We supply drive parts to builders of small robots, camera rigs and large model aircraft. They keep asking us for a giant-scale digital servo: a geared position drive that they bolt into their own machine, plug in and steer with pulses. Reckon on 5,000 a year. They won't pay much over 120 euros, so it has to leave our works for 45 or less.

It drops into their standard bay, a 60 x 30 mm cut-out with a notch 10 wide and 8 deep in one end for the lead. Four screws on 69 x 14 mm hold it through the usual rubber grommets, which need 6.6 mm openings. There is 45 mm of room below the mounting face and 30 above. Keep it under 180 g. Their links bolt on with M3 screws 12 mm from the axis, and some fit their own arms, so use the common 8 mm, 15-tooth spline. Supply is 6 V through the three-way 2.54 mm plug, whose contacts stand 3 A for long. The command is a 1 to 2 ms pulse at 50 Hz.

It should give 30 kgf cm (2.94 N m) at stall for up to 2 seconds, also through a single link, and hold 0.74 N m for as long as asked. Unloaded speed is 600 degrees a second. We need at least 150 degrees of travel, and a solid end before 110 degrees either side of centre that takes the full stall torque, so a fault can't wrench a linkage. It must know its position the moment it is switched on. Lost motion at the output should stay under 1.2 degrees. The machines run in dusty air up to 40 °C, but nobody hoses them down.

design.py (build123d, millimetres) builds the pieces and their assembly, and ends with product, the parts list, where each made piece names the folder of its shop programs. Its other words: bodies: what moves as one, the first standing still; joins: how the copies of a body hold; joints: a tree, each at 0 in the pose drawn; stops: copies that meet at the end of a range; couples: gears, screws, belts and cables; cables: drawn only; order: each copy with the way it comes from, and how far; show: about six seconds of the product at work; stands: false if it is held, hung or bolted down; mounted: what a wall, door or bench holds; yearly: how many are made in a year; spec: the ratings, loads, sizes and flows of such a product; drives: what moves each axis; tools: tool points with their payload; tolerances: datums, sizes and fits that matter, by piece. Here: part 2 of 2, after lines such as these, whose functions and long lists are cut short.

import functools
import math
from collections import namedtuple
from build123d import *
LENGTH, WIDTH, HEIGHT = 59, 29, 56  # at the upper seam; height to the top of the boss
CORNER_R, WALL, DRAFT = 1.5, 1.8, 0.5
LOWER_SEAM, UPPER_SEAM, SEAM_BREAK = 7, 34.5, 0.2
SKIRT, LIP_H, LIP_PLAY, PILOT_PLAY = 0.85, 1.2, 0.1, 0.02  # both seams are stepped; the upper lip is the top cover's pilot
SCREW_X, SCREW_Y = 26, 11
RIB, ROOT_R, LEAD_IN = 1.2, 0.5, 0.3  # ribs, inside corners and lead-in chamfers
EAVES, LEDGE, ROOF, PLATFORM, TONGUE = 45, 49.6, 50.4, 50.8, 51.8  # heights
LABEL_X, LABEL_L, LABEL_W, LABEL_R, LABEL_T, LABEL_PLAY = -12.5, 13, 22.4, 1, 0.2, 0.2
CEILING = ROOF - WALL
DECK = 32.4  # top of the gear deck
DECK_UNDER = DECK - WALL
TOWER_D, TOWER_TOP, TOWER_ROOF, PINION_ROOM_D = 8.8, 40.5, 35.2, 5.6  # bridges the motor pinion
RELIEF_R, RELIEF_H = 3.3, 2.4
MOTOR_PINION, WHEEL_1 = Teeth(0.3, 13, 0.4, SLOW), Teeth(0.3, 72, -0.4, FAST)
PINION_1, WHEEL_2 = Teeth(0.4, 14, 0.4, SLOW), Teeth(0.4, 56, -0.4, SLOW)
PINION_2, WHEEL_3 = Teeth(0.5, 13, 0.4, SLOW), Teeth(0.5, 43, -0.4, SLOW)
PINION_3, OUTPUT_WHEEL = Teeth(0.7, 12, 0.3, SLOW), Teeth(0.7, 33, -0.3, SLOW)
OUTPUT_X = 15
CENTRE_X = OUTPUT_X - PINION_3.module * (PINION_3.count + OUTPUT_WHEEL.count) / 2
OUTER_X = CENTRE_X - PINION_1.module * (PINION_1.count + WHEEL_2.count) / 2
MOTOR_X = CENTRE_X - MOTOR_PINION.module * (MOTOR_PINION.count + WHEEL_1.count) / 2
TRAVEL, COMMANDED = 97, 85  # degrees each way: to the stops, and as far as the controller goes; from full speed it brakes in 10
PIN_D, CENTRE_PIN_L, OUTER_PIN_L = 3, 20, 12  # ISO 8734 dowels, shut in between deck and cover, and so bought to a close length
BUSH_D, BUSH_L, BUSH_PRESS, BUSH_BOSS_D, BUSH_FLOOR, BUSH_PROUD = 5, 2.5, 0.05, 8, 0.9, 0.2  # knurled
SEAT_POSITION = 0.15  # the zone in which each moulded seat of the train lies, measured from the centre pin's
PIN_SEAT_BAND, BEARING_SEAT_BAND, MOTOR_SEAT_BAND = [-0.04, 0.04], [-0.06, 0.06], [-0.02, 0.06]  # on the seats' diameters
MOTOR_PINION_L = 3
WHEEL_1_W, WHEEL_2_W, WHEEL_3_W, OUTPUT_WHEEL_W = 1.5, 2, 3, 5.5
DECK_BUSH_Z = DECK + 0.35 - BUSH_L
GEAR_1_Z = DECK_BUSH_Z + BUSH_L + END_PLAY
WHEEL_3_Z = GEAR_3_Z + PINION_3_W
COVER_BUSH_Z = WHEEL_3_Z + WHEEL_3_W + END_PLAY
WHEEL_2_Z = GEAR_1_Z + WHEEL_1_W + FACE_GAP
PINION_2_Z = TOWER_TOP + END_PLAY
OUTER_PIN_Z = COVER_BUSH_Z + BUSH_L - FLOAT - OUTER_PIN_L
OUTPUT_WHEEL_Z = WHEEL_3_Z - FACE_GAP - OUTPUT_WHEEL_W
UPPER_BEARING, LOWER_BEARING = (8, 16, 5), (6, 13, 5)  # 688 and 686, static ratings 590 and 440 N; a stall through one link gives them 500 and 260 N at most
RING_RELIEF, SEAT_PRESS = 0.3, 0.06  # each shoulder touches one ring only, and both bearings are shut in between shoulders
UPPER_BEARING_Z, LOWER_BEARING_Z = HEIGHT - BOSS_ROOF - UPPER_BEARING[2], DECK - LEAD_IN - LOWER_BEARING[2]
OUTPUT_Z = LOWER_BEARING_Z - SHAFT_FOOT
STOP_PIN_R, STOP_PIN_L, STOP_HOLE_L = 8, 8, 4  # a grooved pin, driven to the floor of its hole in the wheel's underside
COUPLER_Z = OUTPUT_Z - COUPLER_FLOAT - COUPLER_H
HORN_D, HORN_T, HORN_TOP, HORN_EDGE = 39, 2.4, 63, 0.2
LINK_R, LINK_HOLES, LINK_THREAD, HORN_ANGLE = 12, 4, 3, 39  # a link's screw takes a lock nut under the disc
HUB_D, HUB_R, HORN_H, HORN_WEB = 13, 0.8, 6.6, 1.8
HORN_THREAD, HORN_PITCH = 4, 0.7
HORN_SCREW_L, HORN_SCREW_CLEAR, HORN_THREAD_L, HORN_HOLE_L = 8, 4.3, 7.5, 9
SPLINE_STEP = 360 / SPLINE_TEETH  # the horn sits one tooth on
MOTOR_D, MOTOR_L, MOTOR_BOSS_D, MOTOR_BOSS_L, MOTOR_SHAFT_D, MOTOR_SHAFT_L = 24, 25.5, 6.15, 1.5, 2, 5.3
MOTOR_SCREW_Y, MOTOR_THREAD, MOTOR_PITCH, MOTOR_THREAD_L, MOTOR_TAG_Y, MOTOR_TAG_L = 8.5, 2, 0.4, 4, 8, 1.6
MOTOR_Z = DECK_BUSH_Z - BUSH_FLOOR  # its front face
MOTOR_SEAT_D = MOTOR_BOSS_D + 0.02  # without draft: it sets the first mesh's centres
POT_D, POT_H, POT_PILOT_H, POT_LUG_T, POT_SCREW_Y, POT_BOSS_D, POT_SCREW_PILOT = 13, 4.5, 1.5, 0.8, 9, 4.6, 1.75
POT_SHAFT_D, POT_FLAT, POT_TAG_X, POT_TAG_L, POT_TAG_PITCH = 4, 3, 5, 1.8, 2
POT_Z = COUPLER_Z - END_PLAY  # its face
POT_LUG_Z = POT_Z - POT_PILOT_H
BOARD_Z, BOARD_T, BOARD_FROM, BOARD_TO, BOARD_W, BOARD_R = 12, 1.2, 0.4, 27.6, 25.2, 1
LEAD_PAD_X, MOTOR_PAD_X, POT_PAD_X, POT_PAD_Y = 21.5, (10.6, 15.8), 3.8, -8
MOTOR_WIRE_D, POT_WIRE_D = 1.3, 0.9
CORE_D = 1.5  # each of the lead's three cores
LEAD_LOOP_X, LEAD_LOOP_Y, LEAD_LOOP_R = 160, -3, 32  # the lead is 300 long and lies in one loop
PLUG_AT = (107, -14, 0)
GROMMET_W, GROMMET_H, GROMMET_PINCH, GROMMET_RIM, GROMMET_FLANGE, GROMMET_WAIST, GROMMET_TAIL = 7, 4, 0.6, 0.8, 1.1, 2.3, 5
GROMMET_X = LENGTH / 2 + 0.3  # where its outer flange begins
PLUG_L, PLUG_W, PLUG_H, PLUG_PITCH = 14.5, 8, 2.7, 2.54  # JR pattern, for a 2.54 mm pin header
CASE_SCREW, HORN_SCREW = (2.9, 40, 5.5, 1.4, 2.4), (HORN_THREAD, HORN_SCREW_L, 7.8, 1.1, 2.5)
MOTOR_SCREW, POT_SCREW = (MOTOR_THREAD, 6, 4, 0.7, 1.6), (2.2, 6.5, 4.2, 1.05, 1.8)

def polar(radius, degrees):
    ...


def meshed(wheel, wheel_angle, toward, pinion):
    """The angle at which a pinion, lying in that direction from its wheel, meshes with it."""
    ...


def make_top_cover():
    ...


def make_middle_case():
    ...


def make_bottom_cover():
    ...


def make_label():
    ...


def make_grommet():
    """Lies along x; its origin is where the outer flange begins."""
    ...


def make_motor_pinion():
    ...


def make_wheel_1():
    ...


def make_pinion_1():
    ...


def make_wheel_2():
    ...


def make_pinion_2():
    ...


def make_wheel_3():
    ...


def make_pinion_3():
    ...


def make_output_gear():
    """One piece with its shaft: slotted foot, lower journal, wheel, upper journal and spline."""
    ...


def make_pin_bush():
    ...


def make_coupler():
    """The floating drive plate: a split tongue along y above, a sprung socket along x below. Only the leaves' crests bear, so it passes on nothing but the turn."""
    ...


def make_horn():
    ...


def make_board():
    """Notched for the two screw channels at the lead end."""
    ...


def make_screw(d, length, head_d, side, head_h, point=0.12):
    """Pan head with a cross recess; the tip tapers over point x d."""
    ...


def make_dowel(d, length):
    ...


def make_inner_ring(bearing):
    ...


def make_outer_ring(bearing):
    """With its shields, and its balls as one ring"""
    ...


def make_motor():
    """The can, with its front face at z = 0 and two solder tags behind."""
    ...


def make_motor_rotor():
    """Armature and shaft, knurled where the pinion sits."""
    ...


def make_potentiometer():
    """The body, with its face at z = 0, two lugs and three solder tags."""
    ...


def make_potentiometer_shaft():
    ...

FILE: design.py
def make_plug():
    """Lies along x with the wires entering at x = 0; two bevelled edges key it."""
    with BuildPart() as plug:
        Box(PLUG_L, PLUG_W, PLUG_H, align=(Align.MIN, Align.CENTER, Align.MIN))
        chamfer(plug.edges().filter_by(Axis.X).group_by(Axis.Z)[-1], 0.6)
        with Locations((PLUG_L, 0, PLUG_H / 2)):
            with GridLocations(0, PLUG_PITCH, 1, 3):
                Box(12, 1, 1, mode=Mode.SUBTRACT)
        with Locations((0.6 * PLUG_L, 0, PLUG_H)):
            with GridLocations(0, PLUG_PITCH, 1, 3):
                Box(3, 1.4, 0.8, mode=Mode.SUBTRACT)
    return plug.part


# ---------------------------------------------------------------- Wiring
UP, DOWN, AHEAD, BACK = [0, 0, 1], [0, 0, -1], [1, 0, 0], [-1, 0, 0]


def wire(d, colour, *stations):
    return {"d": d, "finish": f"{colour} plastic", "through": [["case", list(at), way] for at, way in stations]}


def lead_core(side, colour):
    """From its pad on the board, through the grommet and along the floor to the plug."""
    y, lying = side * CORE_D, CORE_D / 2 + 0.1
    return wire(CORE_D, colour,
                ((LEAD_PAD_X, side * PLUG_PITCH, BOARD_Z), DOWN),
                ((GROMMET_X - GROMMET_WAIST - GROMMET_FLANGE, y, LOWER_SEAM), AHEAD),
                ((GROMMET_X + GROMMET_FLANGE + GROMMET_TAIL, y, LOWER_SEAM), AHEAD),
                ((67, 4 + y, 5.6), [1, 0.13, -0.04]),
                ((103, 7 + y, 4.6), [1, 0.1, -0.04]),
                ((LEAD_LOOP_X, LEAD_LOOP_Y + LEAD_LOOP_R + y, 2), [1, 0, -0.04]),
                ((LEAD_LOOP_X + LEAD_LOOP_R + y, LEAD_LOOP_Y, lying), [0, -1, 0]),
                ((LEAD_LOOP_X, LEAD_LOOP_Y - LEAD_LOOP_R - y, lying), BACK),
                ((PLUG_AT[0] + 8, PLUG_AT[1] - y, PLUG_H / 2), BACK),
                ((PLUG_AT[0], PLUG_AT[1] - side * PLUG_PITCH, PLUG_H / 2), BACK))


def motor_wire(side, pad_x, colour):
    """From a tag, under the can and the pocket's wall, past the bulk capacitor and in a bow up to the board."""
    z, y = MOTOR_Z - MOTOR_L - MOTOR_TAG_L + 0.7, side * MOTOR_TAG_Y
    return wire(MOTOR_WIRE_D, colour,
                ((MOTOR_X + 0.2, y, z), AHEAD),
                ((pad_x - 4, y, z), AHEAD),
                ((pad_x, y / 2, z + 0.5), [0, -side, 0.3]),
                ((pad_x, 0, BOARD_Z - 3), UP),
                ((pad_x, 0, BOARD_Z), UP))


def sensor_wire(side, colour):
    """From a tag, under the potentiometer and in an arch beside its tube down to the board: 40 longer than the straight way."""
    x, y, z = POT_PAD_X + side * POT_TAG_PITCH, side * POT_TAG_PITCH, POT_Z - POT_H - POT_TAG_L + 0.7
    arch, bend, spring = -POT_PAD_Y, 3, DECK_UNDER + POT_PAD_Y - 2
    return wire(POT_WIRE_D, colour,
                ((OUTPUT_X + POT_TAG_X - 0.2, y, z), BACK),
                ((POT_PAD_X + arch - bend, y, z), BACK),
                ((x, arch - bend, z), [0, 1, 0]),
                ((x, arch, z + bend), UP),
                ((x, 0, spring + arch), [0, -1, 0]),
                ((x, POT_PAD_Y, spring), DOWN),
                ((x, POT_PAD_Y, BOARD_Z + BOARD_T), DOWN))


def at(x, y, z, turn=0, over=False):
    """A place, turned about z; over: upside down."""
    return Location((x, y, z), (0, 0, turn)) * Location((0, 0, 0), (180 * over, 0, 0))


if __name__ == "__main__":
    bush, case_screw = make_pin_bush(), make_screw(*CASE_SCREW, point=0.8)
    motor_screw, sensor_screw = make_screw(*MOTOR_SCREW), make_screw(*POT_SCREW, point=0.8)
    assembly = Compound(children=[
        at(0, 0, 0) * make_middle_case(),  # Middle case-1
        at(0, 0, 0) * make_top_cover(),  # Top cover-1
        at(0, 0, 0) * make_bottom_cover(),  # Bottom cover-1
        *[at(x, y, RELIEF_H, over=True) * case_screw for x in (-SCREW_X, SCREW_X) for y in (-SCREW_Y, SCREW_Y)],  # Case screw
        at(LABEL_X, 0, ROOF - LABEL_T) * make_label(),  # Label-1
        at(CENTRE_X, 0, DECK_BUSH_Z) * bush,  # Pin bush-1
        at(CENTRE_X, 0, COVER_BUSH_Z) * bush,  # Pin bush-2
        at(OUTER_X, 0, COVER_BUSH_Z) * bush,  # Pin bush-3
        at(CENTRE_X, 0, DECK_BUSH_Z) * make_dowel(PIN_D, CENTRE_PIN_L),  # Centre pin-1
        at(OUTER_X, 0, OUTER_PIN_Z) * make_dowel(PIN_D, OUTER_PIN_L),  # Outer pin-1
        at(MOTOR_X, 0, MOTOR_Z) * make_motor(),  # Motor-1
        at(MOTOR_X, 0, MOTOR_Z) * make_motor_rotor(),  # Motor rotor-1
        *[at(MOTOR_X, y, DECK) * motor_screw for y in (-MOTOR_SCREW_Y, MOTOR_SCREW_Y)],  # Motor screw
        at(MOTOR_X, 0, MOTOR_Z + MOTOR_SHAFT_L - MOTOR_PINION_L, meshed(WHEEL_1, 0, 180, MOTOR_PINION)) * make_motor_pinion(),  # Motor pinion-1
        at(CENTRE_X, 0, GEAR_1_Z) * make_wheel_1(),  # First wheel-1
        at(CENTRE_X, 0, GEAR_1_Z, meshed(WHEEL_2, 0, 0, PINION_1)) * make_pinion_1(),  # First pinion-1
        at(OUTER_X, 0, WHEEL_2_Z) * make_wheel_2(),  # Second wheel-1
        at(OUTER_X, 0, PINION_2_Z, meshed(WHEEL_3, 0, 180, PINION_2)) * make_pinion_2(),  # Second pinion-1
        at(CENTRE_X, 0, WHEEL_3_Z) * make_wheel_3(),  # Third wheel-1
        at(CENTRE_X, 0, WHEEL_3_Z + WHEEL_3_W, meshed(OUTPUT_WHEEL, 0, 180, PINION_3), over=True) * make_pinion_3(),  # Third pinion-1
        at(OUTPUT_X, 0, OUTPUT_Z) * make_output_gear(),  # Output gear-1
        at(OUTPUT_X + STOP_PIN_R, 0, OUTPUT_WHEEL_Z + STOP_HOLE_L - STOP_PIN_L) * make_dowel(PIN_D, STOP_PIN_L),  # Stop pin-1
        at(OUTPUT_X, 0, LOWER_BEARING_Z) * make_inner_ring(LOWER_BEARING),  # Lower bearing inner ring-1
        at(OUTPUT_X, 0, LOWER_BEARING_Z) * make_outer_ring(LOWER_BEARING),  # Lower bearing outer ring-1
        at(OUTPUT_X, 0, UPPER_BEARING_Z) * make_inner_ring(UPPER_BEARING),  # Upper bearing inner ring-1
        at(OUTPUT_X, 0, UPPER_BEARING_Z) * make_outer_ring(UPPER_BEARING),  # Upper bearing outer ring-1
        at(OUTPUT_X, 0, COUPLER_Z) * make_coupler(),  # Sensor coupler-1
        at(OUTPUT_X, 0, POT_Z) * make_potentiometer(),  # Potentiometer-1
        at(OUTPUT_X, 0, POT_Z) * make_potentiometer_shaft(),  # Potentiometer shaft-1
        *[at(OUTPUT_X, y, POT_LUG_Z - POT_LUG_T, over=True) * sensor_screw for y in (-POT_SCREW_Y, POT_SCREW_Y)],  # Sensor screw
        at(0, 0, BOARD_Z) * make_board(),  # Board-1
        at(GROMMET_X, 0, LOWER_SEAM) * make_grommet(),  # Lead grommet-1
        at(*PLUG_AT, 180) * make_plug(),  # Plug-1
        at(OUTPUT_X, 0, HORN_TOP - HORN_H, SPLINE_STEP) * make_horn(),  # Horn-1
        at(OUTPUT_X, 0, HORN_TOP, HORN_ANGLE - 20) * make_screw(*HORN_SCREW),  # Horn screw-1
    ])

CASE_PLASTIC = {"material": "PA6-GF30", "finish": "#38383a plastic"}
BRASS = {"material": "brass C360", "finish": "brass"}
GEAR_STEEL = {"material": "case-hardening steel 16MnCr5", "finish": "blackened steel"}
MOTOR = {"bought": "brushed DC motor 24 x 27, 6 V, 21000 rpm, 0.5 ohm, 21 mN m at 8 A, knurled 2 mm shaft", "material": "steel", "finish": "zinc steel"}
POT = {"bought": "potentiometer 5 kOhm linear, 220 degrees, 13 mm, 4 mm shaft with flat, held to +-0.03 across the flat"}
BEARING_688, BEARING_686 = {"bought": "BEARING 688", "finish": "steel"}, {"bought": "BEARING 686", "finish": "steel"}
DOWEL = {"material": "bearing steel 100Cr6", "finish": "steel"}
STALL_TORQUE = 2.94  # N m, 30 kgf cm
LINK_AT = [OUTPUT_X + polar(LINK_R, HORN_ANGLE)[0], polar(LINK_R, HORN_ANGLE)[1], HORN_TOP]


def hinge(name, body, x, z):
    return {"name": name, "type": "hinge", "on": "case", "moves": body, "at": [x, 0, z], "axis": UP}


def mesh(follows, drive, pinion_teeth, wheel_teeth, pinion_copy, wheel_copy):
    return {"follows": follows, "drive": drive, "ratio": -wheel_teeth.count / pinion_teeth.count, "between": [pinion_copy, wheel_copy]}


def seat(x, z, d, band):
    return {"at": [x, 0, z], "d": d, "size": band, "position": SEAT_POSITION}


def gear_seats(bush_z, bearing_z, bearing, *others):
    """A moulding's seats, held to the upper seam's face, the centre pin's bush and the output's bearing."""
    bearing_d = bearing[1] - SEAT_PRESS
    return {"datums": [[0, WIDTH / 2 - WALL + LEAD_IN, UPPER_SEAM + LIP_H], [CENTRE_X + BUSH_D / 2, 0, bush_z], [OUTPUT_X + bearing_d / 2, 0, bearing_z]],
            "features": [{"at": [CENTRE_X, 0, bush_z], "d": BUSH_D, "size": PIN_SEAT_BAND}, seat(OUTPUT_X, bearing_z, bearing_d, BEARING_SEAT_BAND), *others]}


def put(*copies, way=UP, travel=25):
    return {"put": list(copies), "from": way, "travel": travel}


product = {
    "name": "Giant-scale digital servo",
    "yearly": 5000,
    "pieces": {
        "Top cover": {"folder": "top_cover", **CASE_PLASTIC},
        "Middle case": {"folder": "middle_case", **CASE_PLASTIC},
        "Bottom cover": {"folder": "bottom_cover", **CASE_PLASTIC},
        "Label": {"folder": "label", "material": "PET", "finish": "#1c1e24 plastic"},
        "Lead grommet": {"folder": "lead_grommet", "material": "rubber NBR", "finish": "black rubber"},
        "Pin bush": {"folder": "pin_bush", **BRASS},
        "Motor pinion": {"folder": "motor_pinion", **BRASS},
        "First wheel": {"folder": "first_wheel", **BRASS},
        "First pinion": {"folder": "first_pinion", **GEAR_STEEL},
        "Second wheel": {"folder": "second_wheel", **BRASS},
        "Second pinion": {"folder": "second_pinion", **GEAR_STEEL},
        "Third wheel": {"folder": "third_wheel", **GEAR_STEEL},
        "Third pinion": {"folder": "third_pinion", **GEAR_STEEL},
        "Output gear": {"folder": "output_gear", **GEAR_STEEL},
        "Sensor coupler": {"folder": "sensor_coupler", "material": "acetal (POM)", "finish": "white plastic"},
        "Horn": {"folder": "horn", "material": "aluminium 6061-T6", "finish": "#00c8f5 anodised aluminium"},
        "Board": {"folder": "board", "material": "FR4", "finish": "green plastic"},
        "Motor": {**MOTOR, "grams": 33, "threads": [{"male": False, "d": MOTOR_THREAD, "pitch": MOTOR_PITCH, "from": [0, y, 0], "to": [0, y, -MOTOR_THREAD_L]} for y in (-MOTOR_SCREW_Y, MOTOR_SCREW_Y)]},
        "Motor rotor": {**MOTOR, "grams": 11},
        "Potentiometer": {**POT, "material": "PBT-GF30", "finish": "black plastic", "grams": 2},
        "Potentiometer shaft": {**POT, "material": "brass", "finish": "brass", "grams": 0.5},
        "Upper bearing inner ring": {**BEARING_688, "grams": 1.2},
        "Upper bearing outer ring": {**BEARING_688, "grams": 2.5},
        "Lower bearing inner ring": {**BEARING_686, "grams": 0.8},
        "Lower bearing outer ring": {**BEARING_686, "grams": 1.8},
        "Stop pin": {"bought": "hardened grooved pin ISO 8740 3 x 8", "material": "steel", "finish": "steel"},
        "Centre pin": {"bought": "hardened ground dowel pin ISO 8734 3 x 20, length held to +-0.1", **DOWEL},
        "Outer pin": {"bought": "hardened ground dowel pin ISO 8734 3 x 12, length held to +-0.1", **DOWEL},
        "Case screw": {"bought": "TAPPING 2.9x40", "finish": "nickel"},
        "Horn screw": {"bought": "binding head screw JIS B 1111 M4 x 8, cross recess, nickel plated, with locking patch", "material": "steel", "finish": "chrome",
                       "threads": [{"male": True, "d": HORN_THREAD, "pitch": HORN_PITCH, "from": [0, 0, 0], "to": [0, 0, -HORN_SCREW_L]}]},
        "Motor screw": {"bought": "pan head screw ISO 7045 M2 x 6, cross recess, with locking patch", "material": "steel", "finish": "zinc steel",
                        "threads": [{"male": True, "d": MOTOR_THREAD, "pitch": MOTOR_PITCH, "from": [0, 0, 0], "to": [0, 0, -MOTOR_SCREW[1]]}]},
        "Sensor screw": {"bought": "TAPPING 2.2x6.5"},
        "Plug": {"bought": "JR servo plug, 3 contacts at 2.54 mm, keyed, crimped on its lead", "material": "PA6", "finish": "black plastic", "grams": 0.6},
    },
    "bodies": {
        "case": ["Middle case-1"],
        "output": ["Output gear-1", "Stop pin-1", "Lower bearing inner ring-1", "Upper bearing inner ring-1", "Sensor coupler-1", "Potentiometer shaft-1", "Horn-1", "Horn screw-1"],
        "third gear": ["Third wheel-1", "Third pinion-1"],
        "second gear": ["Second wheel-1", "Second pinion-1"],
        "first gear": ["First wheel-1", "First pinion-1"],
        "rotor": ["Motor rotor-1", "Motor pinion-1"],
    },
    "joins": [
        ["Pin bush-1", "Middle case-1", "press"], ["Pin bush-2", "Top cover-1", "press"], ["Pin bush-3", "Top cover-1", "press"],
        ["Upper bearing outer ring-1", "Top cover-1", "press"], ["Lower bearing outer ring-1", "Middle case-1", "press"], ["Stop pin-1", "Output gear-1", "press"],
        ["Motor pinion-1", "Motor rotor-1", "press"], ["First pinion-1", "First wheel-1", "press"],
        ["Second pinion-1", "Second wheel-1", "press"], ["Third pinion-1", "Third wheel-1", "press"],
        ["Label-1", "Top cover-1", "glue"],
    ],
    "joints": [
        {**hinge("output", "output", OUTPUT_X, UPPER_BEARING_Z), "range": [-TRAVEL, TRAVEL]},
        hinge("third gear", "third gear", CENTRE_X, WHEEL_3_Z),
        hinge("second gear", "second gear", OUTER_X, WHEEL_3_Z),
        hinge("first gear", "first gear", CENTRE_X, WHEEL_2_Z),
        hinge("rotor", "rotor", MOTOR_X, MOTOR_Z),
    ],
    "stops": [{"joint": "output", "at": end, "between": ["Stop pin-1", "Middle case-1"]} for end in (-TRAVEL, TRAVEL)],
    "couples": [
        mesh("third gear", "output", PINION_3, OUTPUT_WHEEL, "Third pinion-1", "Output gear-1"),
        mesh("second gear", "third gear", PINION_2, WHEEL_3, "Second pinion-1", "Third wheel-1"),
        mesh("first gear", "second gear", PINION_1, WHEEL_2, "First pinion-1", "Second wheel-1"),
        mesh("rotor", "first gear", MOTOR_PINION, WHEEL_1, "Motor pinion-1", "First wheel-1"),
    ],
    # At the 8 A limit the motor gives 20.3 mN m net; x 201.5 x 75% gives 3.07 N m. 21000 rpm / 201.5 gives 60 degrees in 0.1 s.
    # A quarter of stall is lasting: 2.1 A moves it, and at rest the controller eases that to 1.4 A, which settles the winding some 50 K over the air.
    "drives": [{"joint": "output", "by": ["Motor-1", "Motor rotor-1"], "rated": 0.74, "peak": STALL_TORQUE, "speed": 600, "brake": False}],
    # The payload is a link's sideways pull, 6 kgf lasting and 25 kgf at stall, and no weight that rests on the horn
    "tools": [{"on": "Horn-1", "at": LINK_AT, "payload_kg": 6}],
    # Rail 6 V, 3 A lasting and 8 A for 2 s: from the receiver's battery by the plug and the red and brown cores; feeds the bridge and its gate drivers.
    # Rail 3.3 V, 10 mA: from the board's regulator; feeds the microcontroller, the shunt's amplifier, the potentiometer and the thermistor.
    # Command: pulses of 1 to 2 ms at 50 Hz on the orange core, to a timer input of the microcontroller.
    # Motor: from the bridge of four 35 A MOSFETs by two 0.5 mm2 wires. Each gate has its own driver output, with 0.5 us of dead time; pull-downs keep all four off at reset.
    # Current: a 10 milliohm shunt under the bridge goes by a 20-fold amplifier to the comparator, which ends each pulse at 8 A (1.6 V), on starts and reversals too, and to an analogue input.
    # Overload, at any duty: the limit folds back so that the plug's 3 A rms holds over 15 s, and the winding, reckoned from current and thermistor, stays under 120 C.
    # Potentiometer: 3.3 V, wiper and ground by three wires; the wiper goes to an analogue input, whose pull-up takes it out of range if the wire breaks.
    # No brake and no stop button: when pulses cease or the wiper reads out of range, the bridge brakes the motor to rest and then lets go.
    "cables": [
        lead_core(-1, "#ff7a1a"), lead_core(0, "#e8141c"), lead_core(1, "#6b4226"),
        motor_wire(-1, MOTOR_PAD_X[0], "red"), motor_wire(1, MOTOR_PAD_X[1], "black"),
        sensor_wire(-1, "black"), sensor_wire(0, "white"), sensor_wire(1, "red"),
    ],
    # The potentiometer is set to mid travel and the coupler's leaves are greased before the output gear goes in, and the gears are greased before the top cover goes on.
    # All wires are soldered to the board, and the board is tested, while it lies outside the case; the sensor's wires then fold in above it.
    # The motor's tags stand out of the middle case and are soldered last.
    "order": [
        {"put": ["Middle case-1"]},
        put("Pin bush-1"),
        put("Lower bearing inner ring-1", "Lower bearing outer ring-1"),
        {"group": "motor", "steps": [{"put": ["Motor-1", "Motor rotor-1"]}, put("Motor pinion-1")]},
        put("@motor", way=DOWN, travel=35),
        put("Motor screw-1", "Motor screw-2"),
        {"group": "sensor", "steps": [{"put": ["Potentiometer-1", "Potentiometer shaft-1"]}, put("Sensor coupler-1")]},
        put("@sensor", way=DOWN, travel=35),
        put("Sensor screw-1", "Sensor screw-2", way=DOWN, travel=35),
        put("Centre pin-1"),
        {"group": "first gear", "steps": [{"put": ["First wheel-1"]}, put("First pinion-1")]},
        put("@first gear"),
        put("Outer pin-1"),
        {"group": "second gear", "steps": [{"put": ["Second wheel-1"]}, put("Second pinion-1")]},
        put("@second gear"),
        {"group": "output", "steps": [{"put": ["Output gear-1"]}, put("Stop pin-1", way=DOWN)]},
        put("@output"),
        {"group": "third gear", "steps": [{"put": ["Third pinion-1"]}, put("Third wheel-1")]},
        put("@third gear", travel=30),
        {"group": "cover", "steps": [{"put": ["Top cover-1"]}, put("Pin bush-2", "Pin bush-3", way=DOWN),
                                     put("Upper bearing inner ring-1", "Upper bearing outer ring-1", way=DOWN)]},
        put("@cover", travel=30),
        put("Board-1", way=DOWN),
        put("Lead grommet-1", way=DOWN),
        put("Plug-1"),
        put("Bottom cover-1", way=DOWN),
        put("Case screw-1", "Case screw-2", "Case screw-3", "Case screw-4", way=DOWN, travel=45),
        put("Label-1"),
        put("Horn-1"),
        put("Horn screw-1"),
    ],
    "show": [
        {"move": {"output": COMMANDED}, "seconds": 1.2}, {"move": {"output": -COMMANDED}, "seconds": 2},
        {"move": {"output": 45}, "seconds": 1.2}, {"move": {"output": -30}, "seconds": 0.9}, {"move": {"output": 0}, "seconds": 0.7},
    ],
    # The seats' core pins are set and ground to size after the first shots, so that all four meshes keep their backlash and overlap.
    "tolerances": {
        "Middle case": gear_seats(DECK_UNDER, DECK_UNDER, LOWER_BEARING, seat(OUTER_X, (OUTER_PIN_Z + TOWER_TOP) / 2, PIN_D, PIN_SEAT_BAND), seat(MOTOR_X, DECK_UNDER, MOTOR_SEAT_D, MOTOR_SEAT_BAND)),
        "Top cover": gear_seats(CEILING, TONGUE, UPPER_BEARING, seat(OUTER_X, CEILING, BUSH_D, PIN_SEAT_BAND)),
    },
    "stands": False,
    "mounted": ["Top cover-1"],  # in use it hangs by its ears in a servo bay
    # 12.5 W is what it draws at the lasting torque, 2.1 A; stall is borne for seconds only.
    "spec": {"grams": 162, "volts": 6, "watts": 12.5,
             "loads": [{"joint": "output", "newton_metres": STALL_TORQUE},
                       {"on": "Horn-1", "newtons": 1000 * STALL_TORQUE / LINK_R, "way": [*polar(1, HORN_ANGLE + 90), 0], "at": LINK_AT}]},
}
